An inspection service group sends crews into refineries and power stations to check heat exchanger tubes with eddy current probes. A crew now feeds the probe by hand. The speed wavers, which spoils the signal, and people tire long before a bundle of several thousand tubes is done. The group wants a portable probe pusher. It drives the probe's push tube into the exchanger and back at a steady speed, winds it on a spool, and reports how far the probe has gone.

The push tube carries a probe at one end and a plug at the other, so it must go into the machine without taking either off. Two people carry the machine over ladders and gratings, and it will be dropped and hosed down. There is mains on site, but often no compressed air. If the power fails, the tube must still come free. The group builds 60 machines a year and repairs them in its own workshop, so wearing parts should be stock items.

| Need | Target or limit |
|---|---|
| Feed speed | 2.5 m/s |
| Push and pull | 245 N (55 lbf) steady, 445 N (100 lbf) peak |
| Push tube, outside | 9.53 and 7.94 mm |
| Guide conduit, bore | 23.8 mm |
| Spool | 406 mm outside, 272 mm bore, about 4 kg full |
| Position reading | steps of 0.1 mm or finer |
| Grip or release at a button | within 5 s |
| Size without the spool and its holder | 340 × 310 × 620 mm |
| Length with a full spool | 1,050 mm |
| Mass without spool | 30 kg |
| Supply | 230 V, 1,000 W in steady running |
| Surroundings | IP65, 0 to 45 °C |
| Cost to build | 15,000 euros |

# The design

**What the push tube asks for**

At 245 N and 2.5 m/s the feed needs 612 W at the tube, or about 680 W at the motor with 90 % efficiency. The peak of 445 N sets the grip and the strength of the drive train. The hardest case is a probe pulled back at speed until its head hits the machine. The force then rises until the drive lets go or skids.

**Two belts instead of wheels**

A pair of driven wheels is simpler, but it presses the whole grip onto a few millimetres of a thin plastic tube. Two belts with a 200 mm straight span spread it. At 520 N that is 2.6 N/mm on average. To pass 445 N through two faces the rubber needs a friction of 445 / (2 × 520) = 0.43. Four rollers behind each span keep the belt from bowing away.

The tube must enter from the side, so the tracks stand one above the other, beside the box and open between. On top of the 250 mm box, two belts 91 mm high would break the 310 mm height limit. Beside it, the tube runs at half height and the machine is 277 mm high.

Rigid tracks would have to be parallel: half a degree over 200 mm is 1.7 mm, and one end would carry most of the grip. So each track rocks on a central trunnion, up to 4.3° either way, and lies down on the tube by itself.

**One motor for both tracks**

Two servos would need a second drive and must stay in step. One 750 W servo of 2.39 N m costs less. Its 26-tooth pinion turns one of two meshing 52-tooth gears, which gives the opposite rotations. Toothed belts lead to the tracks, where 22 to 48 teeth complete a ratio of 4.36. At 3,000 rpm, pulleys of 28 teeth and 8 mm pitch feed 2.57 m/s. The steady force is 2.39 × 4.36 × 0.9 / 0.0357 m = 263 N. The peak asks 4.0 N m of the servo. Its drive gives 14 A against 5 A rated, so the torque is there.

The module 2 gears are C45 and 12 mm wide. At the peak, 155 N between the teeth gives a flank pressure of 190 × 2.5 × √(155 / (12 × 52) × 1.5) = 290 MPa. Unhardened C45 stands about 500 MPa, so they need no hardening.

The clamp moves the track shafts up and down while the gear shafts stay still. The two lie almost level, 102.5 mm apart, so the belt's centre distance changes by less than 0.3 mm over the whole stroke.

**When the probe hits a stop**

A ball-detent limiter on each track shaft is set to 4.1 N m within 5 %. The two let go between about 480 and 530 N at the tube, above the working peak. The belt from 22 to 48 teeth then sees 4.3 N m / 17.5 mm = 246 N of its 250 N. That margin is too thin, since in a sudden stop the inertia of the track shaft and limiter hub loads this belt as well. The extra load has to be worked out before release. If the total passes 250 N, the belt must be wider, though that pushes the pulleys farther out.

Belts and pulleys beyond the limiters still run on. At worst they push until the tracks skid, at a friction of 0.8, and the front latch takes 830 N. It acts 39 mm off the wall and tips the latch about an edge 6 mm from its two M5 bolts: 5.4 kN, or 2.7 kN each. In A2-70 they yield at 14.2 mm² × 450 MPa = 6.4 kN. The wall keeps its full 12 mm there.

**A grip that holds and lets go without power**

With no air on site, the choice is a hand lever or a motor. A lever's force depends on the operator. A 24 V gear motor turns a screw with right-hand and left-hand threads of 2 mm lead. Two nuts push the carriages together through disc springs. At 1.38 N m and 33 % efficiency the nuts give about 1,400 N between them. After guide and seal friction I expect 520 N on the tube, still to be measured. The screw locks itself, so a power cut doesn't drop the grip. A 4 mm key through a plugged hole in the deck opens it. The floor is only 13.5 mm above the ground, and nobody should have to heave up as much as 37.5 kg, spool included, that still grips the tube. So the key goes in from above, at the cost of a plug where water can stand; a captive ring seals it. Each carriage travels 13 mm at 3.7 mm/s, or 3.5 s, and pressing the springs adds up to 0.8 s.

The trunnions pass through slots in a sealed wall. Each carriage carries a spring-energised PTFE ring that slides on the wall's inner face and always surrounds the slot.

**Counting the tube, not the motor**

Belts creep under load, so the distance comes from a free grooved wheel on the lower track. It rolls on a 23.8 mm circle with 1,408 counts a turn, which is 0.053 mm a count. A second wheel above backs the tube. Both swing in sprung forks, so the belts keep the grip.

**A reel that comes off**

A fixed reel would make one awkward load. The reel sits on its own hollow arm, held by two hand screws and two pins, and a docking plug connects it in the same movement. Wound on at least 272 mm, the tube needs 175 rpm. The motor drives through 17 to 146 teeth and is held to 1,630 rpm, or 190 rpm at the reel. Its 0.5 N m brake gives 4.3 N m at the spool. Three posts hold the spool's bore. Half a turn of a lever pushes the third one out through a spring, which takes up the spread between bores. Probe signals leave through a slip ring on the arm's back and never enter the box.

**Making sixty a year**

Frame, gear case and track plates are milled from 6061, since die-casting tools don't pay at this volume. Pockets go down to skins of 2 to 3 mm and need cutter-sized corners. Shafts are turned. The rims of the track covers are mirror images and would need two large moulds for 60 pieces each, so they are printed in PA12 powder, with routed polycarbonate windows. Bumpers are EPDM pressed round an aluminium handle, 240 a year from a simple mould. Bearings, motors and drive belts are stock types. The track belts, with a grooved backing and a smooth middle lane, are made to order.

**Heat, wires and water**

A fan would break the seal. The servo drive and the supply sit on an aluminium tray, screwed through deck and floor into finned heat sinks. Nine earth wires each have their own screw on the wall. The only cable out to the tracks, from the counting wheel, passes a gland. A port in the wall allows a leak test.

**Building and repairing it**

The wall comes first and takes latches, clamp, tracks and gear case. The electronics follow as one core with deck and floor, then panel, covers and bumpers. Pulley axles and gear case slide in slots, so every belt goes on slack and is then tightened. One knob frees each track cover.

**Check against the brief**

- Speed: met, 2.57 m/s.
- Force: 445 N peak by calculation. The steady 263 N isn't certain: it rests on an estimated 90 % efficiency, and below 84 % it misses 245 N. The efficiency is to be measured, and if it is too low the servo must be stronger. Grip on a wet or oily tube is to be tested.
- Push tubes: both fit the grooved belts. Holding force on the 7.94 mm tube is to be tested.
- Conduit: met for the stated bore. A spigot of 23.8 mm would have no clearance in it, so it is turned to 23.5 mm, which leaves 23.8 - 23.5 = 0.3 mm. The bores of the group's conduits are still to be measured, since one under 23.5 mm won't go on.
- Spool: met, with a sprung third post that takes bores from 271 to 274 mm.
- Position: met, 0.053 mm.
- Grip and release: met by calculation, 4.3 s at most with the springs' travel. Without power the key frees the tube through the deck, with the machine left standing.
- Size: met, 307 × 277 × 554 mm over knobs and bumpers.
- Length with spool: met, 940 mm.
- Mass: missed. I estimate 33.5 kg. Solid plate and a full-length wall are the price of having no castings. At least 3.5 kg must come out. The plates and the wall are already pocketed and can't give that alone, so all the milled parts have to be gone through piece by piece, and it may cost stiffness in a drop.
- Carrying: with a spool, one handle may take 37.5 kg × 9.81 = 370 N. At its screw holes that is 370 × 91 / 461 mm³ = 73 MPa, which 6061-T6 bears, as it yields at about 275 MPa.
- Supply: about 900 W steady, estimated and to be tested. Peaks at full speed draw more for moments.
- IP65, 0 °C and drops: to be tested. The sliding slot seals are the likeliest leak.
- Heat: likely missed at 45 °C. Of the 900 W, about 290 W turn to heat, most of it in the box. Its 0.5 m² sheds some 10 W/m²K in still air, so steady running could warm it by up to 290 / (0.5 × 10) = 58 K, too much for the electronics. The heat sinks must grow, or the group must allow pauses.
- Wearing parts: missed for the track belts, which are made to order. The other belts and the bearings are stock types. Would the group accept this and keep spare track belts on its own shelf?
- Cost: not costed, so the 15,000 euros aren't shown. The single servo, milled plate and printed rims serve it.

The model below still has the excess weight. I won't release it for building until that is put right, the heat, the belt load and the cost are worked out, the conduits are measured and the group has answered about the track belts.

design.py (build123d, millimetres) builds the pieces and their assembly, and ends with product, the parts list, where each made piece names the folder of its shop programs. Part 1 of 5:

FILE: design.py
"""Tube inspection probe pusher: two rocking belt tracks on a sealed box, with a take-up reel.

X points to the track side, Y from the control panel to the reel, Z up.
Pieces that lie beside the wall are drawn with x along Y, y up and z along X.
"""

import math
from functools import cache

from build123d import *


# ---------------------------------------------------------------- sizes
HEIGHT, LENGTH = 277, 554
MID = HEIGHT / 2  # the tube runs at half height
TUBE_X = 146
BOTH = (1, -1)  # upper, lower

# Threads and screws
PITCH = {2: 0.4, 3: 0.5, 4: 0.7, 5: 0.8, 6: 1, 8: 1.25, 12: 1.75}
CLEAR = {2: 2.4, 3: 3.4, 4: 4.5, 5: 5.5, 6: 6.6, 8: 9}
CAP_HEAD = {2: 3.8, 3: 5.5, 4: 7, 5: 8.5, 6: 10}
SUNK_HEAD = 2.24  # ISO 10642, in diameters
LEAD_IN = 0.5
RUN = 0.05  # running clearance, taken off the shaft
TIGHT, SLIP = 0.02, 0.02  # seats that pins and bushes are pressed into, and fits that slide on
K5, N7 = 0.01, 0.012  # ball bearings: the middle of these fits, on a shaft and in a bore
DRILL_POINT = 140
SEAL_W = 7  # radial shaft seals

# Ball bearings: bore, outside, width
B686, B6901, B6902, B6808 = (6, 13, 5), (12, 24, 6), (15, 28, 7), (40, 52, 7)
# Circlips DIN 471, by shaft: groove, thickness, lug height, back width, plier hole, lug width, gap
CIRCLIPS = {16: (15.2, 1, 3.7, 2.2, 1.7, 3.4, 3.3), 35: (33, 1.5, 5.6, 3.9, 2.5, 5, 5), 40: (37.5, 1.75, 6, 4.4, 2.5, 5, 5.6)}

# Housing
BOX_X, BOX_Y, BOX_Z = 107, 215, 125  # half sizes
BEVEL = 7
WALL_T, PANEL_T, COVER_T, DECK_T = 12, 12, 10, 10
GASKET_T, GASKET_RIM = 3, 2  # foam; the covers seat on a rim that leaves it 2
FLANGE_SEAL, FLANGE_GAP = 1.5, 1  # foam under the sockets' flanges, free and fitted
O_RING_DEPTH, O_RING_WIDTH = 0.75, 1.35  # of a groove, in cords
SKIN = 3  # floor of the lightening pockets
IN_X, IN_Y, IN_Z = BOX_X - WALL_T, BOX_Y - PANEL_T, BOX_Z - DECK_T
LIP_T, EDGE_BREAK = 4, 1.5
WALL_Z = BOX_Z - LIP_T
EDGE_SCREW_Z = BOX_Z - 6
END_SCREWS_X = (-70, 0, 70)
SIDE_SCREWS_Y = (-195, -100, 0, 100, 195)
LIP_SCREWS = [(100.5, y) for y in (-195, -157, 157, 195)]
BUMPER_SCREW_X, BUMPER_SCREW_Y = 101.5, 171
EARTH_WIRES = ("floor", "side cover", "drive", "panel", "supply", "post", "rear cover", "deck", "inlet")
EARTH_POINTS = [(-178, 16 + 11 * k) for k in range(len(EARTH_WIRES))]  # on the wall, one for each wire
TEST_AT = (-163, 55)  # a sealing screw shuts the port where the box is tested for leaks
GLAND_AT = (180, -88)
VENT_AT = (150, 70)
SIDE_EARTH, REAR_EARTH, PANEL_EARTH, DECK_EARTH = (0, 60), (-3, 84), (62, 37), (-84, -170)
TAG_T, TOOTHED_T, POST_TOOTHED_T = 0.8, 0.5, 0.7
PLUG_D, PLUG_ROOM = 10, 18  # M10 x 1 screw plugs

# Heat sink; outlines are a quarter, as x, y and corner radius
SINK_FLANGE, SINK_BOSS, SINK_CUT = 3.5, 5, 5.5
SINK_PLAN = [(72, 113, 4), (107, 128, 2), (107, 146, 2), (87.5, 140, 4), (71.5, 185.5, 8)]
SINK_BASE = [(68, 117, 4), (87.5, 128, 4), (87.5, 140, 4), (71.5, 185.5, 8), (56, 185.5, 3.5), (56, 194, 4), (16, 194, 4), (16, 185.5, 3.5)]
SINK_DISH = [(0, 114, 6), (80, 131, 6), (84, 141, 0), (90, 143, 0), (90, 187, 0)]
GROOVES, GROOVE_PITCH, GROOVE_W, GROOVE_X, GROOVE_Y, GROOVE_SWEEP = 9, 10, 5, 55, 27, 12
SINK_SCREW_X, SINK_SCREW_PITCH = 63, 52  # blind, from inside the box
SINK_SCREWS = [(side * SINK_SCREW_X, k * SINK_SCREW_PITCH) for side in BOTH for k in range(-2, 3)]

# Bumper; z = 0 is the outer face of the box, outlines are a half
BUMPER_TOP, BUMPER_GRIP, BUMPER_SKIRT, BUMPER_EDGE, BUMPER_SEAM, BUMPER_BLEND = MID - BOX_Z, -10.5, -21.5, 5, 0.4, 1.5
BUMPER_PLAN = [(72, 186, 8), (88, 141, 6), (120, 151, 8), (120, 223, 0), (115, 228, 0), (92, 228, 6), (83, LENGTH / 2, 26)]
BUMPER_SIDE = [(130, BUMPER_GRIP, 0), (198, BUMPER_GRIP, 5), (200, BUMPER_SKIRT, 3), (224, BUMPER_SKIRT, 4), (243, BUMPER_GRIP, 10), (290, BUMPER_GRIP, 0)]
HAND_W, HAND_L, HAND_Y, HAND_R = 126, 32, 237, 11
CORE_T, CORE_SEAT = 6, 3.5
CORE_LEG, CORE_LEG_X = 7.5, 60  # the legs that carry the whole weight to the screws
CORE_PLAN = [(75, 189, 8), (91, 147, 3), (112, 154, 4), (112, 222, 4), (86, 222, 6), (77, 270, 20)]

# Control panel: x and height above the middle
COIL_SOCKETS = [(-68, 76), (5, 76)]
POST_AT, STOP_AT, LAMP_AT, BUTTON_AT, GUN_AT = (62, 76), (-68, 1.5), (-33, 1.5), (3, 1.5), (-63, -73)
PANEL_SKIN = 4
COIL_HOLE, GUN_HOLE, BUTTON_HOLE, LAMP_HOLE = 18.5, 26, 22.3, 10.2
# Rear cover
INLET_AT, INLET_HOLE, INLET_FLANGE, INLET_FIXING, INLET_L = (-73, 76), 24, (28, 33), (9.5, 12), 27
MAINS_SWITCH_AT, FUSE_AT, FUSE_L = (-41, 76), (-73, 48), 30
STOP_PORT_AT, PORT_HOLE, NET_PORT_AT, NET_HOLE, NET_L = (-74, -84), 16.2, (-44, -84), 20.2, 22
DOCK_AT, DOCK_D, DOCK_FLAT, DOCK_PLAY, DOCK_ROOM = (48, -68), 16, 7, 0.1, (23, 3)
DOCK_NOSE, DOCK_KEY, DOCK_FLANGE, DOCK_ENTRY, DOCK_L = 12, (2, 1), 2.5, 7.5, 14
DOCK_PLATE, DOCK_PLATE_T, DOCK_FLOAT, DOCK_BACK, DOCK_SEAL = 26, 4, 0.5, (14, 10), (18, 2)  # the plug floats on its square flange
HAND_SCREWS, FOOT_NUT_D, FOOT_NUT_HEAD = [(-12, -70), (-12, 36)], 14, (20, 8)
FOOT_PINS = [(70, -82), (70, 38)]

# Tracks; u runs along a track and w away from the tube
TRACK_Y, TRACK_Z, TRACK_LEAN = -10, 54.5, 4.3
OPEN_Z, SHUT_Z = 58, 45
SLOT_Z = (OPEN_Z + SHUT_Z) / 2
PULLEY_U, PULLEY_TEETH, PULLEY_X, PULLEY_L = 100, 28, 130.5, 37.5
DISH_D, DISH_DEPTH, PULLEY_BORE = 60, 8, 24
BELT_W, BELT_R, CLEAT_PITCH, CLEAT_SLIT, TUBE_GROOVE, TUBE_D = 30, 45.5, 16, 5, 2.5, 9.53
# HTD forms: pitch line above the land, back above the pitch line, groove depth, root radius, half mouth
HTD = {5: (0.57, 1.2, 2.2, 1.6, 1.9), 8: (0.69, 1.55, 3.4, 2.6, 3.05)}
PLATE_X, PLATE_T, PLATE_TOP = 108.5, 10, 52
FACE_X = PLATE_X + PLATE_T
PLATE_PLAN = [(-120, -20, 18), (-40, -35, 40), (40, -35, 40), (112, -24, 20), (140, -43, 10), (183, -43, 5), (183, -14, 5), (168, 0, 10),
              (118, 20, 30), (58, 28, 12), (40, PLATE_TOP, 6), (-40, PLATE_TOP, 6), (-58, 28, 12), (-120, 20, 18)]
STOP_W, STOP_D = 42, 6
GUARD_T, GUARD_NOTCH = 2, 44  # the web that shuts the back of the cover, and its notch for the cover's key
AXLE_D, AXLE_FOOT, AXLE_SUNK, AXLE_FLOAT, AXLE_NUT, AXLE_NUT_T = 19, 27, 1, 0.1, (18, 12), 5
SLACK, TAKE_UP = 2.5, 1.5  # the pulley axles and the gear case slide so far to fit a belt, and so far to tighten it
SHAFT_TEETH, RING_TEETH, RING_T, RING_PILOT, PILOT_L, RING_PCD = 22, 48, 10.5, 34, 3, 46
FLANGE_D, FLANGE_T, BELT_PLAY = 81, 1, 1
RING_X = PULLEY_X - FLANGE_T - RING_T
SHOE_L, SHOE_W, SHOE_H, SHOE_SCREW, SHOE_PIN = 116, (-30.5, 12), 42.5, (45, 2), (35, 2)
ROLLERS_U, ROLLER_D, ROLLER_L, ROLLER_PIN = (-42, -14, 14, 42), 24, 15, 8
BELT_LAND = 35  # the rollers run on a lane without teeth, this far from the pulleys' axes
ROLLER_W = ROLLER_D / 2 - BELT_LAND
WHEEL_AT, WHEEL_D, WHEEL_X, WHEEL_L, WHEEL_NECK, WHEEL_BORE, WHEEL_COVE = (155, -32.5), 29, 125, 32, 20, 10, 5
WHEEL_GROOVE = 2.6  # at rest it stands 1.4 proud of the belt's groove; 1408 counts a turn are 18.8 a millimetre
# The wheel's fork, from the wheel's axis; its back stays 5 clear of the tube
FORK_X, FORK_H, FORK_R, FORK_BACK, FORK_LOW, FORK_TAIL = FACE_X + 0.5, 44, 13, 27, -4, 32
FORK_PIVOT, PIVOT_D, PIVOT_L, FORK_STOP, FORK_STOP_D, FORK_STOP_PIN = (21.5, 3), 6, 45, (9.5, -1), 6, 4
SPRING_D, SPRING_WIRE, SPRING_COILS, SPRING_L, SPRING_FREE = 6, 0.8, 7, 13, 17  # 15 N at rest and 21 N on the tube
HEAD_SIZE, HEAD_X, HEAD_GAP, HEAD_SCREW, ENCODER_D, ENCODER_W = (14, 10, 18), 129.5, 0.5, 3.5, 28, 10

# Track covers
WINDOW_X, WINDOW_T, RIM_X, RIM_T, RIM_FLANGE = 173, 3, 121, 3, 7
COVER_TOP, COVER_EDGE, COVER_FRONT, COVER_REAR, RIM_END = 60, -44, -155, 148, -25
WINDOW_PLAN = [(COVER_FRONT, COVER_EDGE, 3), (180, COVER_EDGE, 5), (180, 8, 12), (COVER_REAR, 15, 5), (141, COVER_TOP, 40), (COVER_FRONT, COVER_TOP, 50)]
RIM_PLAN = [(COVER_FRONT, COVER_EDGE + 3, 3), (141, COVER_EDGE + 3, 3), (COVER_REAR, 15, 5), *WINDOW_PLAN[-2:]]
BELT_GUIDE_U = 90  # the lips that guide the belt end square here
WINDOW_SCREWS = [(side * u, w) for u, w in ((57, 54), (138, 24.5), (133, -31)) for side in BOTH]
KNOB_W, KNOB_D, KNOB_T, KNOB_NECK, KNOB_DISH, KNOB_STUD = -2, 28, 8, (18, 3), 24, 25
BAR_SCREW_U, BAR_H, BAR_T = 41, 12, 9
BLISTER_U, BLISTER_W, BLISTER_L, BLISTER_H = 35.5, 22, 33, 5
KEY_SCREW_U, KEY_SCREW_X, KEY_X, KEY_T = 34.5, 128, 113, 5

# Latches; x runs outward from the tube
LATCH_Y, LATCH_T, LATCH_PLATE_T, LATCH_TIP, LATCH_SLOT, LATCH_BORE = (-170, 181), 12, 6, 38, 12, 24
LATCH_SCREWS, LATCH_FEET, KEEPER_AT = [(-32, 13), (-32, -13)], (-5, 5), (-21.5, 0)
GATE_AT, GATE_T, GATE_ROOM, GATE_HUB, GATE_EYE, GATE_SWING, GATE_PIN = (30, 13), 3, 6.7, 5, 4.1, 85, (0.5, 24.5)
ADAPTER_D, ADAPTER_L, ADAPTER_FLANGE = 23.5, 30, 36  # 0.3 under the conduit's bore
LUG_D, LUG_W, LUG_T, LUG_HUB, LUG_PLAY, NECK_D, ADAPTER_SUNK = 31, 10, 4, 21, 0.1, 22.5, 2  # the adapter's bayonet
KEEPER_D, KEEPER_T = 12, 1.6
GUIDE_D, GUIDE_L, GUIDE_BORE = 54, 14, 15

# Clamp
CARRIAGE_X, CARRIAGE_T, CARRIAGE_W, CARRIAGE_H, EAR_H = 58.5, 36, 80, 74, 20
TRUNNION_X, TRUNNION_D, TRUNNION_BORE, TRUNNION_FLANGE, TRUNNION_PCD, ROCK_BUSH = 50, 35, 22, (57, 3), 46, (39, 14)
NOSE_L, RAMP_D, RAMP_L = 3, 33.9, 1.8  # lead-ins of 18 and 16 degrees for the trunnion's O-ring, ISO 3601-2
SHIELD_D, SHIELD_T, SLOT_SEAL, SEAL_GROOVE = 72, 1, (65, 71, 2.4), 1.5  # the seal stands at its free height, and the wall presses it to 2
ROD_X, ROD_U, ROD_D, ROD_BUSH = 76, 30, 12, (14, 15)
ROD_F7, BUSH_BORE, BUSH_OVER = ROD_D - 0.025, ROD_D + 0.025, 0.04  # ISO 3547 bushes in H7 seats, on f7 rods
BLOCK_Z, BLOCK_T, BLOCK_SUNK, BLOCK_U, BLOCK_SCREWS, BLOCK_PINS = 97, 12, 3.5, (-83, 41), (-48, 15), (-77, -14)
SCREW_X, SCREW_U, SCREW_D, SCREW_LEAD, JOURNAL_D = 72, -66, 10, 2, 8
SCREW_PLAY = 0.7  # under the upper bush; the tracks' weight keeps the screw on the lower one
NUT_D, NUT_FLANGE, NUT_PIN, STACK_H = 16, (30, 4), 11.5, 7
CLAMP_TEETH, CLAMP_GEAR_T, CLAMP_GEAR_L = 42, 8, 14
CLAMP_MOTOR_Y, CLAMP_MOTOR_PCD = TRACK_Y + SCREW_U - CLAMP_TEETH, 28
BRACKET_Z, BRACKET_T, BRACKET_SCREW, BRACKET_BACK = -80, 8, 19, -15.5
SWITCH_Y, SWITCH_H, SWITCH_HOLES = -78, 10.4, 9.5
SWITCH_TRAVEL, SWITCH_STROKE = 1.3, 3.5  # the plunger trips at 1; the trunnions meet the ends of their slots before it bottoms

# Feed gearing
MODULE, LAY_TEETH, PINION_TEETH, GEAR_X, GEAR_T = 2, 52, 26, 70, 12
LAY_RIM, LAY_HUB, LAY_WEB, LAY_HOLE = 88, 28, 4, 20
LAY_BELT_C, SPROCKET_TEETH, SPROCKET_L, SPROCKET_HUB = 102.5, 24, 28, 8
SHAFT_X, LIMITER_L, LIMITER_D, LIMITER_SLEEVE = 15, 34, 36, 20  # sprockets and torque limiters stand flush with the shafts' inner ends
LAY_Y, LAY_Z = TRACK_Y + LAY_BELT_C, MODULE * LAY_TEETH / 2
LAY_AT = [(LAY_Y, side * LAY_Z) for side in BOTH]
SERVO_ANGLE, SERVO_C = 28, MODULE * (LAY_TEETH + PINION_TEETH) / 2
SERVO_AT = (LAY_Y + SERVO_C * math.cos(math.radians(SERVO_ANGLE)), -LAY_Z + SERVO_C * math.sin(math.radians(SERVO_ANGLE)))
SERVO_SIZE, SERVO_L, SERVO_PILOT, SERVO_PCD, SERVO_SHAFT, SERVO_FLANGE = 80, 125, 70, 90, 19, 8
CASE_X, CASE_FLOOR, CASE_WALL, CASE_R, CASE_BOSS, LID_X, LID_SKIN, LID_EAR = 46, 14, 3, 56, 5, 86, 2.5, 10
PIN_SLOT = 1  # the lid's second dowel lies in a slot, so much longer than wide, that points at the first
CASE_BOLTS, OIL_PLUG_AT, BREATHER_AT, LAY_SEAL, LAY_FLOAT = [(45, 0), (165, 52), (160, -78)], (122, -80), (122, 80), 22, 0.6
FEED_RATIO = LAY_TEETH / PINION_TEETH * RING_TEETH / SHAFT_TEETH  # 4.36: 3000 rpm feeds 2.57 m/s

# Electronics tray; places are Y and height above the middle
TRAY_X, TRAY_T, TRAY_Y, TRAY_FLANGE, TRAY_BEND = 8, 4, (-142, 112), 32, 4
TRAY_Z, TRAY_SCREW_X, TRAY_RIBS = IN_Z, -8, (0, 6)  # its screws pass the decks and end in these ribs of the heat sinks
TRAY_SCREWS = [(TRAY_SCREW_X, end * (GROOVE_Y + (k + 0.5) * GROOVE_PITCH + GROOVE_SWEEP * abs(TRAY_SCREW_X) / GROOVE_X)) for end in BOTH for k in TRAY_RIBS]
DRIVE_AT, DRIVE_SIZE = (28, -55), (140, 92, 52)
SUPPLY_AT, SUPPLY_SIZE = (28, 52), (140, 92, 30)
DRIVER_AT, DRIVER_SIZE = (-97, -81), (56, 48, 24)
RESISTOR_AT, REEL_RESISTOR_AT, RESISTOR_SIZE = (-97, -23), (-97, -44), (56, 20, 14)
BOARD_AT, BOARD_SIZE, BOARD_T, BOARD_EDGE, STANDOFF_L, POWER_PLUG_H = (-98, 46), (80, 116), 1.6, 4.5, 8, 10.2
PLUGS = {"coil 1": (31, 40), "coil 2": (31, 24), "stop": (31, 8), "panel": (31, -8), "gun": (31, -30), "supply": (-31, -30), "remote": (-31, 12), "encoder": (-31, -4),
         "drive": (-31, 34), "limits": (13, 50), "clamp": (-8, 50), "reel signal": (13, -50), "reel power": (-14, -50), "brake": (-31, -17)}  # on the board

# Reel; the arm's pieces are drawn with x up along the arm
REEL_Y, REEL_Z, ARM_ANGLE, ARM_R, ARM_LOW = 460, 316, 45, 80, 74
ARM_X, ARM_SPLIT, ARM_FACE, DRUM_X, ARM_WALL, ARM_SUNK = 28, 64, 77, 90, 4, 4
FOOT_T, FOOT_Z, FOOT_X = 10, 48, (-26, ARM_FACE)
FOOT_SCREWS, ROOT_WALL, ARM_VENT_AT = [(x, z) for x in (36, 56) for z in (-45, 34)], 16, (-285, -40)
ARM_SCREWS = [(-64, 73), (-64, -67), (-160, 73), (-160, -67), (-236, 73), (-280, -67), (-315, -49)]
BULGE_AT, BULGE_SIZE = -117, (92, 46)
GRIP_AT, GRIP_D, EAR_T = (96, 19), 18, 8
BOSS_D, SLIP_PCD, SLIP_D, SLIP_L = 76, 68, 60, 58
SLIP_SEAL, PILOT_SEAL, HUB_SEAL = (56, 2), (37.5, 1.5), (44, 2)  # O-rings: bore and cord
REEL_TEETH, REEL_PINION_TEETH, REEL_GEAR_X, REEL_GEAR_T, REEL_GEAR_BORE, REEL_GEAR_PCD = 146, 17, 76, 8, 42, 54  # module 1
REEL_MESH_ROOM = 0.3  # on the centre distance: the acetal wheel grows toward its pinion as the arm warms
REEL_MOTOR_AT, REEL_MOTOR_PCD, MOUNT_SCREW, MOUNT_T = -(REEL_TEETH + REEL_PINION_TEETH) / 2 - REEL_MESH_ROOM, 30, 46, 5
BRAKE_D, BRAKE_L, BRAKE_PCD, BRAKE_PAD, BRAKE_CAP = 44, 20, 58, 4.5, (66, 3.5, 18.5)
SPINDLE_X, SPINDLE_BORE, SPINDLE_PCD, SPINDLE_PILOT, BEARING_X, DOG_R = 29, 24, 31, 6, 36, 15.4
CLIP_ROOM, CLIP_SHIM = 53.5, (43, 1)  # DIN 471 asks for 52.6 round the opened circlip; the shim keeps its lugs off the bearing's seal
DISC_X, DISC_D, DISC_T, DISC_HOLE = 96, 338, 3, 90
SPIDER_X, SPIDER_T, SPIDER_FLANK, SPIDER_TIP, POST_SCREW_ANGLE = 108, 14, 83, 12, 70
POST_R, POST_ANGLES, POST_D, POST_L, COLLAR, COLLAR_CONE = 125, (80, -40, -130), 16, 100, (23, 9), (20, 5)
SPIDER_LOBE = [(-113, -20), (-108, -62), (-92, -74), (-58, -78), (-48, -58)]
SPIDER_SLOT = [(-108, -36), (-105, -50), (-96, -63)]
LOCK_AT, LOCK_SCREW_AT, LOCK_GAP, LOCK_BLOCK_T, LOCK_TURN = (-66, -22), (-65, -70), 12, 10, -8
CAM_D, CAM_THROW, CAM_EYE, SLEEVE_D, POST_ARM_T = 19, 4, 24, 8, LOCK_GAP - 2 * RUN
CAP_D, CAP_T, SPOOL_BORE = 24, 3, 272  # the spool lies on the collars, behind the caps
METAL_R = SPOOL_BORE / 2 - 1  # spider and post arm stay inside it
POST_OUT, POST_YIELD = 2, 6  # without a spool the third post stands so far out; it yields to bores from 274 down to 271
LINK_LUG, ADJUSTER_X, ADJUSTER_L, JAM_NUT_T = (-47, -39), -84.5, 45, 3
LINK_BACK, LINK_PIN_X, LINK_PIN_L, LINK_PIN_IN, SPINE_X = -51, -56, 35, 13, -73
GRIP_SPRING_D, GRIP_SPRING_WIRE, GRIP_SPRING_COILS, GRIP_SPRING_L, GRIP_SPRING_FREE = 10, 1.5, 7, 23, 29  # 62 N without a spool, 99 N in its bore
LOCK_D, LOCK_L, LOCK_JOURNAL, FINGER_D, FINGER_L = 12, 48, 8, 14, 42
LOCK_SWING, LOCK_PIN_R, LOCK_PIN_ANGLE, LOCK_PIN_OUT, LOCK_GROOVE = 180, 8, -45, 4, 3.4
FINGER_AT = LOCK_L - FINGER_D / 2
HUB_D, HUB_T, HUB_RECESS, HUB_SCREW_R, HUB_SCREW_ANGLES = 98, 8, (78, 3), 44, (40, 140, 170, 230, 305)
HUB_NOTCHES, HUB_NOTCH_R, HUB_NOTCH_W = (5, 95, 185, 275), 44, 14
HUB_PIN_R, HUB_PIN_ANGLES, HUB_SOCKET, HUB_FLANGE, HUB_HOLE = 30, (65, 245), 18.3, (26, 26), 18

PX, NX, PY, NY, PZ, NZ = (1, 0, 0), (-1, 0, 0), (0, 1, 0), (0, -1, 0), (0, 0, 1), (0, 0, -1)
UP = (Align.CENTER, Align.CENTER, Align.MIN)


# ---------------------------------------------------------------- sketches and hole forms
def polar(radius, angle):
    return radius * math.cos(math.radians(angle)), radius * math.sin(math.radians(angle))


def circle_of(pcd, count=4, start=45, about=(0, 0)):
    return [(about[0] + x, about[1] + y) for x, y in (polar(pcd / 2, start + 360 * k / count) for k in range(count))]


def on(z, spots):
    return [(x, y, z) for x, y in spots]


def halves(corners):
    """A whole outline from its half on the +x side."""
    return corners + [(-x, y, r) for x, y, r in reversed(corners) if x]


def quarters(corners):
    return halves([(x, -y, r) for x, y, r in reversed(corners)] + corners)


def outline(corners):
    """A polygon of x, y and corner radius."""
    area = sum(a[0] * b[1] - a[1] * b[0] for a, b in zip(corners, corners[1:] + corners[:1]))
    with BuildSketch() as plan:
        Polygon(*[corner[:2] for corner in (corners if area > 0 else corners[::-1])], align=None)
        for x, y, *radius in corners:
            if radius and radius[0]:
                fillet(plan.vertices().sort_by_distance((x, y, 0))[0], radius[0])
    return plan.sketch


def patch(x0, x1, y0, y1, radius=0):
    return outline([(x0, y0, radius), (x1, y0, radius), (x1, y1, radius), (x0, y1, radius)])


def layer(sketch, z0, z1, mode=Mode.ADD, plane=Plane.XY):
    """Extrudes a sketch from one height to another."""
    extrude(plane * Pos(0, 0, z0) * sketch, amount=z1 - z0, dir=plane.z_dir, mode=mode)


def section(points):
    """Half the section of a round piece, from points of diameter and z."""
    return Plane.XZ * outline([(d / 2, z) for d, z in points])


@cache
def form(*points):
    """The room of a hole whose mouth is at z = 0, from points of diameter and depth."""
    with BuildPart() as room:
        revolve(section([(0, 0), *[(d, -depth) for d, depth in points], *([(0, -points[-1][1])] if points[-1][0] else [])]), Axis.Z)
    return room.part


def point_of(d):
    return d / 2 / math.tan(math.radians(DRILL_POINT / 2))


def plain(d, depth):
    return form((d, 0), (d, depth))


def blind(d, depth):
    return form((d, 0), (d, depth), (0, depth + point_of(d)))


def tapped(d, depth, *mouth):
    """A blind thread with its tap drill's run-out."""
    core, end = round(d - PITCH[d], 1), depth + 2.5 * PITCH[d]
    return form(*(mouth or [(d, 0)]), (d, depth), (core, depth), (core, end), (0, end + point_of(core)))


def sunk(d, depth):
    return form((SUNK_HEAD * d, 0), (CLEAR[d], (SUNK_HEAD * d - CLEAR[d]) / 2), (CLEAR[d], depth))


def counterbored(d, depth, head):
    return form((CAP_HEAD[d] + 1, 0), (CAP_HEAD[d] + 1, head), (CLEAR[d], head), (CLEAR[d], depth))


def seat(d, depth, *beyond):
    """A bore with a lead-in, and what follows its shoulder."""
    return form((d + 2 * LEAD_IN, 0), (d, LEAD_IN), (d, depth), *beyond)


def at(spot, out=PZ):
    return Plane(origin=spot, z_dir=out).location


def holes(room, spots, out=PZ):
    """Cuts a hole form at each spot of a face that looks along out."""
    with Locations(*[at(spot, out) for spot in spots]):
        add(room, mode=Mode.SUBTRACT)


def seal_groove(bore, cord):
    """The groove of an O-ring that seals a face against water from outside."""
    with BuildSketch() as groove:
        Circle(bore / 2 + O_RING_WIDTH * cord)
        Circle(bore / 2, mode=Mode.SUBTRACT)
    return groove.sketch


def keyway(bore, width, top):
    return patch(0, bore / 2 + top, -width / 2, width / 2)


def gear_plan(module, teeth):
    """Involute teeth of 20 degrees, the first on +x."""
    pitch_r, pressure = module * teeth / 2, math.radians(20)
    base, tip, root = pitch_r * math.cos(pressure), pitch_r + module, pitch_r - 1.25 * module

    def flank(radius, tooth, side):
        roll = math.acos(min(1, base / radius))
        half = (math.pi * module / 2 - backlash(module)) / (2 * pitch_r) + math.tan(pressure) - pressure - math.tan(roll) + roll
        return polar(radius, 360 * tooth / teeth + side * math.degrees(half))

    start, edges = max(base, root), []
    for k in range(teeth):
        rise, fall = ([flank(r, k, side) for r in (start, (start + tip) / 2, tip)] for side in (-1, 1))
        edges += [Edge.make_three_point_arc(*rise), Edge.make_three_point_arc(rise[2], polar(tip, 360 * k / teeth), fall[2]), Edge.make_three_point_arc(*fall[::-1]),
                  Edge.make_line(flank(root, k, 1), flank(root, k + 1, -1))]
        if start > root:
            edges += [Edge.make_line(flank(root, k, side), flank(start, k, side)) for side in (-1, 1)]
    return Face(Wire(edges))


def backlash(module):
    return 0.08 * module


def pitch_radius(pitch, teeth):
    return teeth * pitch / (2 * math.pi)


def tip_radius(pitch, teeth):
    return pitch_radius(pitch, teeth) - HTD[pitch][0]


def pulley_plan(pitch, teeth):
    """Round HTD grooves, the first on +x."""
    _, _, depth, root, mouth = HTD[pitch]
    tip = tip_radius(pitch, teeth)
    centre, half = tip - depth + root, math.degrees(math.asin(mouth / tip))
    lip = Vector(polar(tip, half)) - Vector(centre, 0)
    touch = math.degrees(math.atan2(lip.Y, lip.X) + math.acos(root / lip.length))
    x, y = polar(root, touch)
    groove = [Edge.make_line(polar(tip, -half), (centre + x, -y)), Edge.make_three_point_arc((centre + x, -y), (centre - root, 0), (centre + x, y)),
              Edge.make_line((centre + x, y), polar(tip, half)), Edge.make_three_point_arc(*[polar(tip, a) for a in (half, 180 / teeth, 360 / teeth - half)])]
    return Face(Wire([edge.rotate(Axis.Z, 360 * k / teeth) for k in range(teeth) for edge in groove]))


def belt_path(pitch, first, second, centres):
    """Length of a belt's pitch line, and its point s along and h outside, clockwise from the top of the first pulley."""
    r1, r2 = pitch_radius(pitch, first), pitch_radius(pitch, second)
    a = math.asin((r1 - r2) / centres)
    run, wrap = centres * math.cos(a), r2 * (math.pi - 2 * a)

    def point(s, h):
        if s < run:
            return (r1 + h) * math.sin(a) + s * math.cos(a), (r1 + h) * math.cos(a) - s * math.sin(a)
        if s < run + wrap:
            x, y = polar(r2 + h, 90 - math.degrees(a + (s - run) / r2))
            return centres + x, y
        if s < 2 * run + wrap:
            return centres + (r2 + h) * math.sin(a) - (s - run - wrap) * math.cos(a), -(r2 + h) * math.cos(a) - (s - run - wrap) * math.sin(a)
        return polar(r1 + h, math.degrees(a - (s - 2 * run - wrap) / r1) - 90)

    return 2 * run + wrap + r1 * (math.pi + 2 * a), point


def belt_phases(pitch, *layout):
    """The angle at which a belt's tooth lies in each of its two pulleys."""
    length, point = belt_path(pitch, *layout)
    count = round(length / pitch)
    teeth = [point((k + 0.5) * length / count, 0) for k in range(count)]
    (x1, y1), (x2, y2) = min(teeth), max(teeth)
    return math.degrees(math.atan2(y1, x1)), math.degrees(math.atan2(y2, x2 - layout[2]))


def belt_plan(pitch, first, second, centres, back=None):
    length, point = belt_path(pitch, first, second, centres)
    count, land, back = round(length / pitch), HTD[pitch][0], back or HTD[pitch][1]
    tooth = [(-0.34, 0), (-0.26, 0.25), (-0.11, 0.395), (0.11, 0.395), (0.26, 0.25), (0.34, 0)]  # in pitches
    inside = [point((k + 0.5) * length / count + u * pitch, 0.02 - land - depth * pitch) for k in range(count) for u, depth in tooth]
    r1, r2 = pitch_radius(pitch, first) + back, pitch_radius(pitch, second) + back
    lean = 90 - math.degrees(math.asin((r1 - r2) / centres))
    (x1, y1), (x2, y2) = polar(r1, lean), polar(r2, lean)
    x2 += centres
    outside = [Edge.make_line((x2, y2), (x1, y1)), Edge.make_three_point_arc((x1, y1), (-r1, 0), (x1, -y1)),
               Edge.make_line((x1, -y1), (x2, -y2)), Edge.make_three_point_arc((x2, -y2), (centres + r2, 0), (x2, y2))]
    return Face(Wire(outside), [Wire.make_polygon(inside)])


def shaft(*steps, bore=0):
    """Section of a stepped shaft from z = 0, each step a diameter and the z at which it ends; both ends are chamfered."""
    points, z = [], 0
    for d, end in steps:
        points, z = points + [(d, z), (d, end)], end
    (first, _), (last, _) = points[0], points[-1]
    return section([(bore, 0), (first - 2 * LEAD_IN, 0), (first, LEAD_IN), *points[1:-1], (last, z - LEAD_IN), (last - 2 * LEAD_IN, z), (bore, z)])


# ---------------------------------------------------------------- housing
def make_track_wall():
    """Carries the whole mechanism; z = 0 is its inner face."""
    with BuildSketch() as pockets:
        add(outline([(-195, -102, 7), (-145, -102, 7), (-145, -64, 7), (-96, -64, 7), (-96, 102, 7), (-195, 102, 7)]))
        add(patch(36, 195, -102, 102, 7))
        for y, z in (*CASE_BOLTS[1:], GLAND_AT):
            add(patch(y - 12, 210, z - 12, z + 12, 8), mode=Mode.SUBTRACT)
        add(patch(20, 58, -10, 10, 8), mode=Mode.SUBTRACT)
        add(patch(-210, -156, -14, 110, 8), mode=Mode.SUBTRACT)
        add(patch(170, 210, -14, 14, 8), mode=Mode.SUBTRACT)
        offset(amount=-6.5)
        offset(amount=6.5)
    with BuildSketch() as slots:
        with Locations(*[(TRACK_Y, side * SLOT_Z) for side in BOTH]):
            SlotCenterToCenter(OPEN_Z - SHUT_Z, TRUNNION_D + 2, rotation=90)
    with BuildSketch() as stops:  # the tracks' stop pins rock from flank to flank
        with Locations(*[(TRACK_Y, side * (SLOT_Z + STOP_W)) for side in BOTH]):
            RectangleRounded(STOP_D + 2 * polar(STOP_W, TRACK_LEAN)[1], OPEN_Z - SHUT_Z + 2 * STOP_D, 3.2)
    with BuildPart() as wall:
        layer(patch(-IN_Y, IN_Y, -WALL_Z, WALL_Z), 0, WALL_T)
        layer(pockets.sketch, 0, WALL_T - SKIN, Mode.SUBTRACT)
        layer(slots.sketch, 0, WALL_T, Mode.SUBTRACT)
        layer(stops.sketch, WALL_T - 5, WALL_T, Mode.SUBTRACT)
        holes(tapped(6, 7.5), on(0, CASE_BOLTS), NZ)
        holes(tapped(5, 8), on(0, block_spots(BLOCK_SCREWS)), NZ)
        holes(blind(6 + SLIP, 7), on(0, block_spots(BLOCK_PINS)), NZ)
        holes(tapped(4, 8), on(0, [(CLAMP_MOTOR_Y + side * BRACKET_SCREW, BRACKET_Z + BRACKET_T / 2) for side in BOTH]), NZ)
        holes(tapped(2, 6.5), on(0, SWITCH_SCREWS), NZ)
        holes(plain(CLEAR[5], WALL_T), on(WALL_T, LATCH_BOLTS))
        holes(tapped(4, 8), on(0, EARTH_POINTS), NZ)
        holes(plain(4, WALL_T), on(WALL_T, [TEST_AT]))
        holes(plain(12, WALL_T), on(WALL_T, [GLAND_AT]))  # M12 x 1.5
        for side, out in zip(BOTH, (PY, NY)):
            holes(tapped(4, 9), [(y, side * WALL_Z, x - IN_X) for x, y in LIP_SCREWS], out)
            holes(tapped(5, 14), [(end * BUMPER_SCREW_Y, side * WALL_Z, BUMPER_SCREW_X - IN_X) for end in BOTH], out)
    return wall.part


def block_spots(places):
    return [(TRACK_Y + u, side * (BLOCK_Z + BLOCK_T / 2)) for side in BOTH for u in places]


SWITCH_Z = (OPEN_Z + EAR_H / 2 + SWITCH_H, SHUT_Z - EAR_H / 2 - SWITCH_H)
SWITCH_SCREWS = [(SWITCH_Y + side * SWITCH_HOLES / 2, z) for z in SWITCH_Z for side in BOTH]
LATCH_BOLTS = [(y + way * LATCH_T / 2, z) for y, way in zip(LATCH_Y, (-1, 1)) for z in LATCH_FEET]
END_SCREWS = [(x, side * EDGE_SCREW_Z) for side in BOTH for x in END_SCREWS_X]
SIDE_SCREWS = [(y, side * EDGE_SCREW_Z) for side in BOTH for y in SIDE_SCREWS_Y]


RELEASE_AT = (SCREW_X, TRACK_Y + SCREW_U)  # over the clamp's screw


def deck_plate(side, *islands):
    """Top or floor of the box; z = 0 is the inner face."""
    with BuildSketch() as bed:
        add(outline(quarters(SINK_BASE)))
        offset(amount=0.2)
    with BuildSketch() as pockets:
        with GridLocations(104, SINK_SCREW_PITCH, 2, 4):
            RectangleRounded(56, SINK_SCREW_PITCH - 12, 7)
        with GridLocations(80, 290, 2, 2):
            RectangleRounded(70, 70, 7)
        for x, y in islands:
            add(patch(x - 13, BOX_X, y - 30, y + 13, 7), mode=Mode.SUBTRACT)
            offset(amount=-6.5)
            offset(amount=6.5)
    with BuildPart() as deck:
        layer(patch(-IN_X, BOX_X, -IN_Y, IN_Y), 0, DECK_T)
        chamfer(deck.edges().filter_by(Axis.Y).group_by(Axis.X)[-1].sort_by(Axis.Z)[-1], EDGE_BREAK)
        layer(patch(IN_X, BOX_X, -IN_Y, IN_Y), 0, DECK_T - LIP_T, Mode.SUBTRACT)
        layer(bed.sketch, DECK_T - SINK_BOSS, DECK_T, Mode.SUBTRACT)
        layer(pockets.sketch, 0, DECK_T - SINK_BOSS - 2, Mode.SUBTRACT)
        holes(sunk(4, LIP_T), on(DECK_T, LIP_SCREWS))
        holes(plain(CLEAR[5], LIP_T), on(DECK_T, [(BUMPER_SCREW_X, end * BUMPER_SCREW_Y) for end in BOTH]))
        holes(sunk(3, DECK_T - SINK_BOSS), on(0, SINK_SCREWS), NZ)
        holes(plain(CLEAR[3], DECK_T - SINK_BOSS), on(0, TRAY_SCREWS), NZ)
        holes(tapped(4, 6.5), [(DECK_EARTH[0], side * DECK_EARTH[1], 0)], NZ)
        for end, out in zip(BOTH, (PY, NY)):
            holes(tapped(4, 10), [(x, end * IN_Y, EDGE_SCREW_Z - IN_Z) for x in END_SCREWS_X], out)
        holes(tapped(4, 10), [(-IN_X, y, EDGE_SCREW_Z - IN_Z) for y in SIDE_SCREWS_Y], NX)
    return deck.part


def make_deck():
    """Without power, a 4 mm key opens the clamp through the plugged hole."""
    with BuildPart() as deck:
        add(deck_plate(1, RELEASE_AT))
        holes(form((PLUG_ROOM, 0), (PLUG_ROOM, SINK_BOSS), (PLUG_D, SINK_BOSS), (PLUG_D, DECK_T)), on(DECK_T, [RELEASE_AT]))
    return deck.part


def make_floor():
    return deck_plate(-1)


def make_front_panel():
    """x is X, y is up, z = 0 is the inner face."""
    with BuildSketch() as pocket:  # leaves a boss for the earth screw
        add(patch(-89, 90, -110, 110, 7))
        with Locations(PANEL_EARTH):
            Circle(7, mode=Mode.SUBTRACT)
    with BuildPart() as panel:
        layer(patch(-IN_X, BOX_X, -BOX_Z, BOX_Z), 0, PANEL_T)
        chamfer(panel.edges().filter_by(Axis.Y).group_by(Axis.X)[-1].sort_by(Axis.Z)[-1], BEVEL)
        layer(pocket.sketch, 0, PANEL_T - PANEL_SKIN, Mode.SUBTRACT)
        holes(tapped(4, 6.5), on(0, [PANEL_EARTH]), NZ)
        for d, spots in ((COIL_HOLE, COIL_SOCKETS), (GUN_HOLE, [GUN_AT]), (BUTTON_HOLE, [STOP_AT, BUTTON_AT]), (LAMP_HOLE, [LAMP_AT]), (CLEAR[6], [POST_AT])):
            holes(plain(d, PANEL_T), on(PANEL_T, spots))
        holes(sunk(4, PANEL_T), on(PANEL_T, END_SCREWS))
    return panel.part


def gasket_bed(x0, x1, play=0):
    rim = GASKET_RIM + play
    return patch(x0 + rim, x1 - rim, rim - BOX_Z, BOX_Z - rim, 3.5)


def dock_plan(play=0):
    """The docking socket's threaded body, whose flat sets its angle."""
    with BuildSketch() as plan:
        Circle(DOCK_D / 2 + play)
        add(patch(-DOCK_D, -DOCK_FLAT - play, -DOCK_D, DOCK_D), mode=Mode.SUBTRACT)
        fillet(plan.vertices().filter_by(lambda v: abs(v.Y) > 1), 3.2 + play)
    return plan.sketch


def make_rear_cover():
    """x is X, y is up, z = 0 is the outer face."""
    with BuildPart() as cover:
        layer(patch(-IN_X, BOX_X, -BOX_Z, BOX_Z), 0, PANEL_T)
        chamfer(cover.edges().filter_by(Axis.Y).group_by(Axis.X)[-1].sort_by(Axis.Z)[0], BEVEL)
        layer(gasket_bed(-BOX_X - 10, BOX_X), COVER_T, PANEL_T, Mode.SUBTRACT)
        for pocket in (patch(-88, -24, -108, 108, 7), patch(20, 88, -74, 28, 7), patch(2, 88, 48, 108, 7)):
            layer(pocket, PANEL_SKIN, COVER_T, Mode.SUBTRACT)
        holes(plain(INLET_HOLE, COVER_T), on(0, [INLET_AT]), NZ)
        holes(plain(BUTTON_HOLE, COVER_T), on(0, [MAINS_SWITCH_AT]), NZ)
        holes(plain(3, PANEL_SKIN), on(0, INLET_SCREWS), NZ)
        holes(plain(PORT_HOLE, COVER_T), on(0, [STOP_PORT_AT, FUSE_AT]), NZ)
        holes(plain(NET_HOLE, COVER_T), on(0, [NET_PORT_AT]), NZ)
        layer(Pos(DOCK_AT) * patch(-14, 14, -14, 14, 7), PANEL_SKIN, COVER_T, Mode.SUBTRACT)
        layer(Pos(DOCK_AT) * dock_plan(DOCK_PLAY), 0, COVER_T, Mode.SUBTRACT)
        holes(plain(FOOT_NUT_D, COVER_T), on(0, HAND_SCREWS), NZ)
        holes(tapped(4, 6.5), on(COVER_T, [REAR_EARTH]))
        holes(blind(6 - TIGHT, 7), on(0, FOOT_PINS), NZ)
        holes(sunk(4, COVER_T), on(0, END_SCREWS), NZ)
    return cover.part


def make_foot_nut():
    """A blind steel thread for the reel's hand screws, so that the box stays shut without them; z = 0 is the cover's outer face."""
    head, thick = FOOT_NUT_HEAD
    with BuildPart() as nut:
        revolve(Pos(0, 0, 0.2) * shaft((FOOT_NUT_D - RUN, COVER_T - 0.2), (head, COVER_T + thick - 0.2)), Axis.Z)
        holes(tapped(8, 12), [(0, 0, 0.2)], NZ)
    return nut.part


INLET_SCREWS = [(INLET_AT[0] + side * INLET_FIXING[0], INLET_AT[1] + side * INLET_FIXING[1]) for side in BOTH]
INLET_EYES = [(side * INLET_FIXING[0], -side * INLET_FIXING[1]) for side in BOTH]


def make_side_cover():
    """x is Y, y is up, z = 0 is the outer face."""
    with BuildPart() as cover:
        layer(patch(-BOX_Y, BOX_Y, -BOX_Z, BOX_Z), 0, WALL_T)
        chamfer(cover.edges().filter_by(Axis.Y).group_by(Axis.Z)[0], EDGE_BREAK)
        layer(gasket_bed(-BOX_Y, BOX_Y), COVER_T, WALL_T, Mode.SUBTRACT)
        for x0, x1 in ((-200, -5), (5, 200)):
            layer(patch(x0, x1, -106, 106, 7), SKIN - 0.5, COVER_T, Mode.SUBTRACT)
        holes(tapped(4, 6.5), on(COVER_T, [SIDE_EARTH]))
        holes(sunk(4, COVER_T), on(0, SIDE_SCREWS), NZ)
        holes(plain(12.2, COVER_T), on(0, [VENT_AT]), NZ)
        for side, out in zip(BOTH, (PY, NY)):
            holes(tapped(5, 14), [(end * BUMPER_SCREW_Y, side * BOX_Z, BOX_X - BUMPER_SCREW_X) for end in BOTH], out)
    return cover.part


def make_side_gasket():
    with BuildPart() as gasket:
        layer(gasket_bed(-BOX_Y, BOX_Y, 0.2), 0, GASKET_T)
        layer(patch(-IN_Y, IN_Y, -IN_Z + 2, IN_Z - 2, 4), 0, GASKET_T, Mode.SUBTRACT)
        holes(plain(CLEAR[4], GASKET_T), on(GASKET_T, SIDE_SCREWS))
    return gasket.part


def make_rear_gasket():
    with BuildPart() as gasket:
        layer(gasket_bed(-BOX_X - 10, BOX_X, 0.2), 0, GASKET_T)
        layer(patch(-2 * BOX_X, -IN_X, -BOX_Z, BOX_Z), 0, GASKET_T, Mode.SUBTRACT)  # its ends press on the side gasket
        layer(patch(-BOX_X, IN_X, -IN_Z + 2, IN_Z - 2, 4), 0, GASKET_T, Mode.SUBTRACT)
        holes(plain(CLEAR[4], GASKET_T), on(GASKET_T, END_SCREWS))
    return gasket.part


def flange_plan(size, radius):
    return patch(-size[0] / 2, size[0] / 2, -size[1] / 2, size[1] / 2, radius)


def make_inlet_gasket():
    with BuildPart() as gasket:
        layer(flange_plan(INLET_FLANGE, 4), 0, FLANGE_SEAL)
        holes(plain(INLET_HOLE, FLANGE_SEAL), [(0, 0, FLANGE_SEAL)])
        holes(plain(CLEAR[3], FLANGE_SEAL), on(FLANGE_SEAL, INLET_EYES))
    return gasket.part


@cache
def make_floor_sink():
    """Screwed metal to metal into the floor's bed, on a film of heat-conducting silicone that seals the screws; z = 0 is the floor's outer face."""
    floor, arm = SINK_FLANGE - SINK_CUT, Vector(GROOVE_X, GROOVE_SWEEP)
    with BuildSketch() as grooves:
        for end in BOTH:
            for side in BOTH:
                with Locations(*[(side * arm.X / 2, end * (GROOVE_Y + k * GROOVE_PITCH + arm.Y / 2)) for k in range(GROOVES)]):
                    SlotCenterToCenter(arm.length, GROOVE_W, rotation=end * side * math.degrees(math.atan2(arm.Y, arm.X)))
    waist, wide = GROOVE_Y - 7.5, GROOVE_X + GROOVE_W / 2
    with BuildSketch() as dishes:
        add(outline(halves([(0, -waist, 6), (wide, -waist - GROOVE_SWEEP, 3.2), (wide, waist + GROOVE_SWEEP, 3.2), (0, waist, 6)])))
        add(outline(halves(SINK_DISH)))
        add(outline(halves(SINK_DISH)), rotation=180)
    with BuildPart() as sink:
        layer(outline(quarters(SINK_BASE)), -SINK_BOSS, 0)
        layer(outline(quarters(SINK_PLAN)), 0, SINK_FLANGE)
        layer(grooves.sketch, floor, SINK_FLANGE, Mode.SUBTRACT)
        layer(dishes.sketch, floor, SINK_FLANGE, Mode.SUBTRACT)
        holes(tapped(3, 5.8), on(-SINK_BOSS, SINK_SCREWS + TRAY_SCREWS), NZ)
    return sink.part


def make_heat_sink():
    """The same for the deck, notched for its plug."""
    with BuildPart() as sink:
        add(make_floor_sink())
        holes(plain(PLUG_ROOM + 1, SINK_FLANGE + SINK_BOSS), on(SINK_FLANGE, [RELEASE_AT]))
    return sink.part


def hand_slot(grow=0):
    return patch(-HAND_W / 2 - grow, HAND_W / 2 + grow, HAND_Y - HAND_L / 2 - grow, HAND_Y + HAND_L / 2 + grow, HAND_R + grow)


BUMPER_SCREWS = [(side * BUMPER_SCREW_X, BUMPER_SCREW_Y) for side in BOTH]


@cache
def make_handle_core():
    with BuildPart() as core:
        layer(outline(halves(CORE_PLAN)), CORE_SEAT - CORE_T, CORE_LEG)
        layer(outline(halves([(CORE_LEG_X, 0, 0), (CORE_LEG_X, BOX_Y, 8), (LENGTH, BOX_Y, 0), (LENGTH, LENGTH, 0)])), CORE_SEAT, CORE_LEG, Mode.SUBTRACT)
        layer(patch(-BOX_X - 20, BOX_X + 20, 0, BOX_Y + 0.5), CORE_SEAT - CORE_T, 0, Mode.SUBTRACT)
        layer(hand_slot(), CORE_SEAT - CORE_T, CORE_SEAT, Mode.SUBTRACT)
        holes(plain(CLEAR[5], CORE_LEG), on(CORE_LEG, BUMPER_SCREWS))
    return core.part

@cache
def bumper_body():
    """Bumper and core as one."""
    box = outline(halves([(BOX_X, 0, 0), (BOX_X, BOX_Y - EDGE_BREAK, 0), (BOX_X - EDGE_BREAK, BOX_Y, 0)]))
    under = outline([*BUMPER_SIDE, (BUMPER_SIDE[-1][0], BUMPER_SKIRT - 5), (BUMPER_SIDE[0][0], BUMPER_SKIRT - 5)])
    with BuildSketch() as lower:  # steps in at the mould's seam
        add(outline(halves(BUMPER_PLAN)))
        offset(amount=-BUMPER_SEAM)
    with BuildPart() as body:
        layer(lower.sketch, BUMPER_SKIRT - 1, CORE_SEAT)
        layer(under, -BOX_X - 20, BOX_X + 20, Mode.SUBTRACT, Plane.YZ)
        underside = [edge for face in body.faces() if face.normal_at().Z < -0.01 for edge in face.edges()]
        fillet([edge for edge in underside if underside.count(edge) == 1], BUMPER_BLEND)
        layer(outline(halves(BUMPER_PLAN)), CORE_SEAT, BUMPER_TOP)
        layer(hand_slot(), BUMPER_SKIRT - 1, BUMPER_TOP, Mode.SUBTRACT)
        chamfer(body.faces().sort_by(Axis.Z)[-1].edges(), BUMPER_EDGE)
        loft([Pos(0, 0, BUMPER_GRIP + 3) * hand_slot(), Pos(0, 0, BUMPER_SKIRT - 1) * hand_slot(4)], ruled=True, mode=Mode.SUBTRACT)
        layer(box, BUMPER_SKIRT - 1, 0, Mode.SUBTRACT)
        holes(plain(10, BUMPER_TOP - CORE_LEG), on(BUMPER_TOP, BUMPER_SCREWS))
    return body.part


def make_bumper():
    with BuildPart() as bumper:
        add(bumper_body())
        add(make_handle_core(), mode=Mode.SUBTRACT)
        holes(plain(CLEAR[5], CORE_LEG), on(CORE_LEG, BUMPER_SCREWS))
    return bumper.part


def unit_screws(place, size):
    """The two screws in the end flanges of a unit on the tray."""
    return [(place[0] + side * (size[0] / 2 + 5), place[1] + side * (size[1] / 2 - 8)) for side in BOTH]


UNITS = [(DRIVE_AT, DRIVE_SIZE), (SUPPLY_AT, SUPPLY_SIZE), (DRIVER_AT, DRIVER_SIZE), (RESISTOR_AT, RESISTOR_SIZE), (REEL_RESISTOR_AT, RESISTOR_SIZE)]
UNIT_SCREWS = [spot for unit in UNITS for spot in unit_screws(*unit)]
BOARD_HOLES = [(a * (BOARD_SIZE[0] / 2 - BOARD_EDGE), b * (BOARD_SIZE[1] / 2 - BOARD_EDGE)) for a in BOTH for b in BOTH]
STANDOFFS = [(BOARD_AT[0] + x, BOARD_AT[1] + y) for x, y in BOARD_HOLES]


def make_tray():
    """Leads the electronics' heat into both decks; z = 0 is the face that carries them."""
    inner, tip = TRAY_Z - TRAY_T, TRAY_T - TRAY_FLANGE
    channel = [(TRAY_Z, tip, 0), (TRAY_Z, TRAY_T, TRAY_BEND + TRAY_T), (-TRAY_Z, TRAY_T, TRAY_BEND + TRAY_T), (-TRAY_Z, tip, 0),
               (-inner, tip, 0), (-inner, 0, TRAY_BEND), (inner, 0, TRAY_BEND), (inner, tip, 0)]
    with BuildPart() as tray:
        layer(outline(channel), *TRAY_Y, plane=Plane.YZ)
        holes(plain(4, TRAY_T), on(TRAY_T, UNIT_SCREWS))
        holes(plain(3, TRAY_T), on(TRAY_T, STANDOFFS))
        for side, out in zip(BOTH, (PY, NY)):
            holes(plain(CLEAR[3], TRAY_T), [(y, side * TRAY_Z, x - TRAY_X) for x, y in TRAY_SCREWS], out)
    return tray.part


def make_control_board():
    with BuildPart() as board:
        layer(patch(-BOARD_SIZE[0] / 2, BOARD_SIZE[0] / 2, -BOARD_SIZE[1] / 2, BOARD_SIZE[1] / 2), 0, BOARD_T)
        holes(plain(3.2, BOARD_T), on(BOARD_T, BOARD_HOLES))
    return board.part


# ---------------------------------------------------------------- feed gearing
def around(centre, radius, *angles):
    return [(centre[0] + x, centre[1] + y) for x, y in (polar(radius, angle) for angle in angles)]


PINION_R, LID_T = SERVO_PILOT / 2 + 1, IN_X - LID_X
CASE_SCREWS = [*around(LAY_AT[0], CASE_R + CASE_BOSS, 50, 130), *around(LAY_AT[1], CASE_R + CASE_BOSS, -50, -130), *around(SERVO_AT, PINION_R + CASE_BOSS, 70, -80), (LAY_Y - 32, 0)]
CASE_PINS = [*around(LAY_AT[0], CASE_R + CASE_BOSS, 30), *around(LAY_AT[1], CASE_R + CASE_BOSS, -150)]


def gear_room(grow=0):
    with BuildSketch() as room:
        with Locations(*LAY_AT):
            Circle(CASE_R + grow)
        with Locations(SERVO_AT):
            Circle(PINION_R + grow)
        add(outline([*LAY_AT, SERVO_AT]))
    return room.sketch


def case_plan(*lugs):
    with BuildSketch() as plan:
        add(gear_room(CASE_WALL))
        with Locations(*CASE_SCREWS, *CASE_PINS):
            Circle(CASE_BOSS)
        for lug in lugs:
            add(lug)
        offset(amount=6.5)
        offset(amount=-6.5)
    return plan.sketch


def thinned(*lands):
    """Where the floor of the gear case, or its lid, can be thin."""
    with BuildSketch() as plan:
        add(gear_room())
        with Locations(*LAY_AT):
            Circle(17, mode=Mode.SUBTRACT)
        for land in lands:
            add(land, mode=Mode.SUBTRACT)
        offset(amount=-6.5)
        offset(amount=6.5)
    return plan.sketch


def take_up(width, way=1):
    """A slot for an axle or a screw; way is the side toward which it tightens its belt."""
    with BuildSketch() as slot:
        with Locations((way * (TAKE_UP - SLACK) / 2, 0)):
            SlotCenterToCenter(SLACK + TAKE_UP, width)
    return slot.sketch


def make_gear_case():
    """The gears dip into about 45 ml of synthetic gear oil ISO VG 100; lid and servo are bedded in liquid gasket. z = 0 is the servo's face.

    It is filled through the breather's hole until oil stands at the plug, and drains there with the machine on its side.
    """
    depth, half = LID_X - CASE_X, SERVO_SIZE / 2
    pad = Pos(SERVO_AT) * patch(-half, half, -half, half, 4)
    with BuildPart() as case:
        layer(case_plan(pad), 0, CASE_FLOOR)
        layer(case_plan(), CASE_FLOOR, depth)
        layer(gear_room(), CASE_FLOOR, depth, Mode.SUBTRACT)
        layer(thinned(pad, Pos(OIL_PLUG_AT) * patch(-11, 40, -11, 40, 8), Pos(BREATHER_AT) * patch(-11, 40, -40, 11, 8)), CASE_WALL, CASE_FLOOR, Mode.SUBTRACT)
        holes(seat(SERVO_PILOT, CASE_FLOOR), on(0, [SERVO_AT]), NZ)
        holes(plain(5, CASE_FLOOR), on(CASE_FLOOR, circle_of(SERVO_PCD, about=SERVO_AT)))
        holes(plain(PLUG_D, CASE_FLOOR), on(CASE_FLOOR, [OIL_PLUG_AT, BREATHER_AT]))
        holes(seat(B6901[1], B6901[2]), on(CASE_FLOOR, LAY_AT))
        holes(seat(LAY_SEAL, CASE_FLOOR - B6901[2]), on(0, LAY_AT), NZ)
        holes(tapped(4, 9), on(depth, CASE_SCREWS))
        holes(blind(4 - TIGHT, 7), on(depth, CASE_PINS))
    return case.part


def make_gear_lid():
    """Slides on the wall: drawn back with a spring balance to 400 N and clamped, it tightens both lay belts. z = 0 is the joint face."""
    (front, _), *rear = CASE_BOLTS
    ears = [patch(front - LID_EAR, LAY_Y, -LAY_Z, LAY_Z), *[patch(LAY_Y, y + LID_EAR, *sorted((0, z + math.copysign(LID_EAR, z))), LID_EAR - 1) for y, z in rear]]
    bottom, pins = B6901[2] + LAY_FLOAT, Vector(CASE_PINS[0]) - Vector(CASE_PINS[1])
    with BuildSketch() as pin_slot:
        with Locations(CASE_PINS[1]):
            SlotCenterToCenter(PIN_SLOT, 4 + SLIP, rotation=math.degrees(math.atan2(pins.Y, pins.X)))
    with BuildPart() as lid:
        layer(case_plan(*ears), 0, LID_T)
        layer(thinned(), LID_SKIN, LID_T, Mode.SUBTRACT)
        layer(patch(LATCH_Y[1] - 15, BOX_Y, -13, 13, 7), LID_SKIN, LID_T, Mode.SUBTRACT)  # passes over the latch's bolts
        holes(seat(B6901[1], bottom), on(0, LAY_AT), NZ)
        holes(sunk(4, LID_T), on(LID_T, CASE_SCREWS))
        holes(plain(4 + SLIP, LID_T), on(LID_T, CASE_PINS[:1]))
        layer(pin_slot.sketch, 0, LID_T, Mode.SUBTRACT)
        for spot in CASE_BOLTS:
            layer(Pos(spot) * take_up(CLEAR[6], -1), 0, LID_T, Mode.SUBTRACT)
    return lid.part


KEY_L = 20
SPROCKET_KEY, GEAR_KEY = (B6901[0], 13, KEY_L, 4, 2.5), (15, GEAR_X + GEAR_T - 9 - SHAFT_X, 14, 4, 2.5)
LAY_HOLES = circle_of((LAY_RIM + LAY_HUB) / 2, 6, 0)


def key_seat(d, z, length, width, depth):
    """Cuts a DIN 6885 A seat on the +x side of a shaft."""
    with BuildSketch() as slot:
        with Locations((0, z)):
            SlotOverall(length, width, rotation=90)
    layer(slot.sketch, d / 2 - depth, d, Mode.SUBTRACT, Plane.YZ)


# diameter, and the X at which it ends
LAY_STEPS = ((B6901[0] - SLIP, CASE_X + CASE_FLOOR - B6901[2] - 0.5), (B6901[0] + K5, CASE_X + CASE_FLOOR), (15 - SLIP, GEAR_X + GEAR_T), (20, LID_X - 0.3), (15, LID_X), (B6901[0] + K5, LID_X + B6901[2]))


def make_lay_shaft():
    """Hardened where the oil seal runs, and ground on all its seats."""
    with BuildPart() as lay:
        revolve(shaft(*[(d, x - SHAFT_X) for d, x in LAY_STEPS]), Axis.Z)
        key_seat(*SPROCKET_KEY)
        key_seat(*GEAR_KEY)
    return lay.part


def make_lay_gear():
    """z = 0 is the inner face of the teeth; the hub has a set screw."""
    with BuildPart() as gear:
        layer(gear_plan(MODULE, LAY_TEETH), 0, GEAR_T)
        revolve(section([(LAY_HUB, LAY_WEB), (LAY_RIM, LAY_WEB), (LAY_RIM, GEAR_T), (LAY_HUB, GEAR_T)]), Axis.Z, mode=Mode.SUBTRACT)
        revolve(section([(0, -8), (LAY_HUB, -8), (LAY_HUB, 0), (0, 0)]), Axis.Z)
        holes(seat(15, GEAR_T + 8), [(0, 0, GEAR_T)])
        holes(plain(LAY_HOLE, GEAR_T), on(GEAR_T, LAY_HOLES))
        layer(keyway(15, 4, 1.8), -8, GEAR_T, Mode.SUBTRACT)
        holes(plain(5, LAY_HUB / 2), [(0, LAY_HUB / 2, -4)], PY)
    return gear.part


def make_servo_pinion():
    hub = 32
    with BuildPart() as pinion:
        layer(gear_plan(MODULE, PINION_TEETH), 0, GEAR_T + 1)
        revolve(section([(0, -9), (hub, -9), (hub, 0), (0, 0)]), Axis.Z)
        holes(seat(SERVO_SHAFT, GEAR_T + 10), [(0, 0, -9)], NZ)
        layer(keyway(SERVO_SHAFT, 6, 2.8), -9, GEAR_T + 1, Mode.SUBTRACT)
        holes(plain(5, hub / 2 - 4), [(0, hub / 2, -4.5)], PY)
    return pinion.part
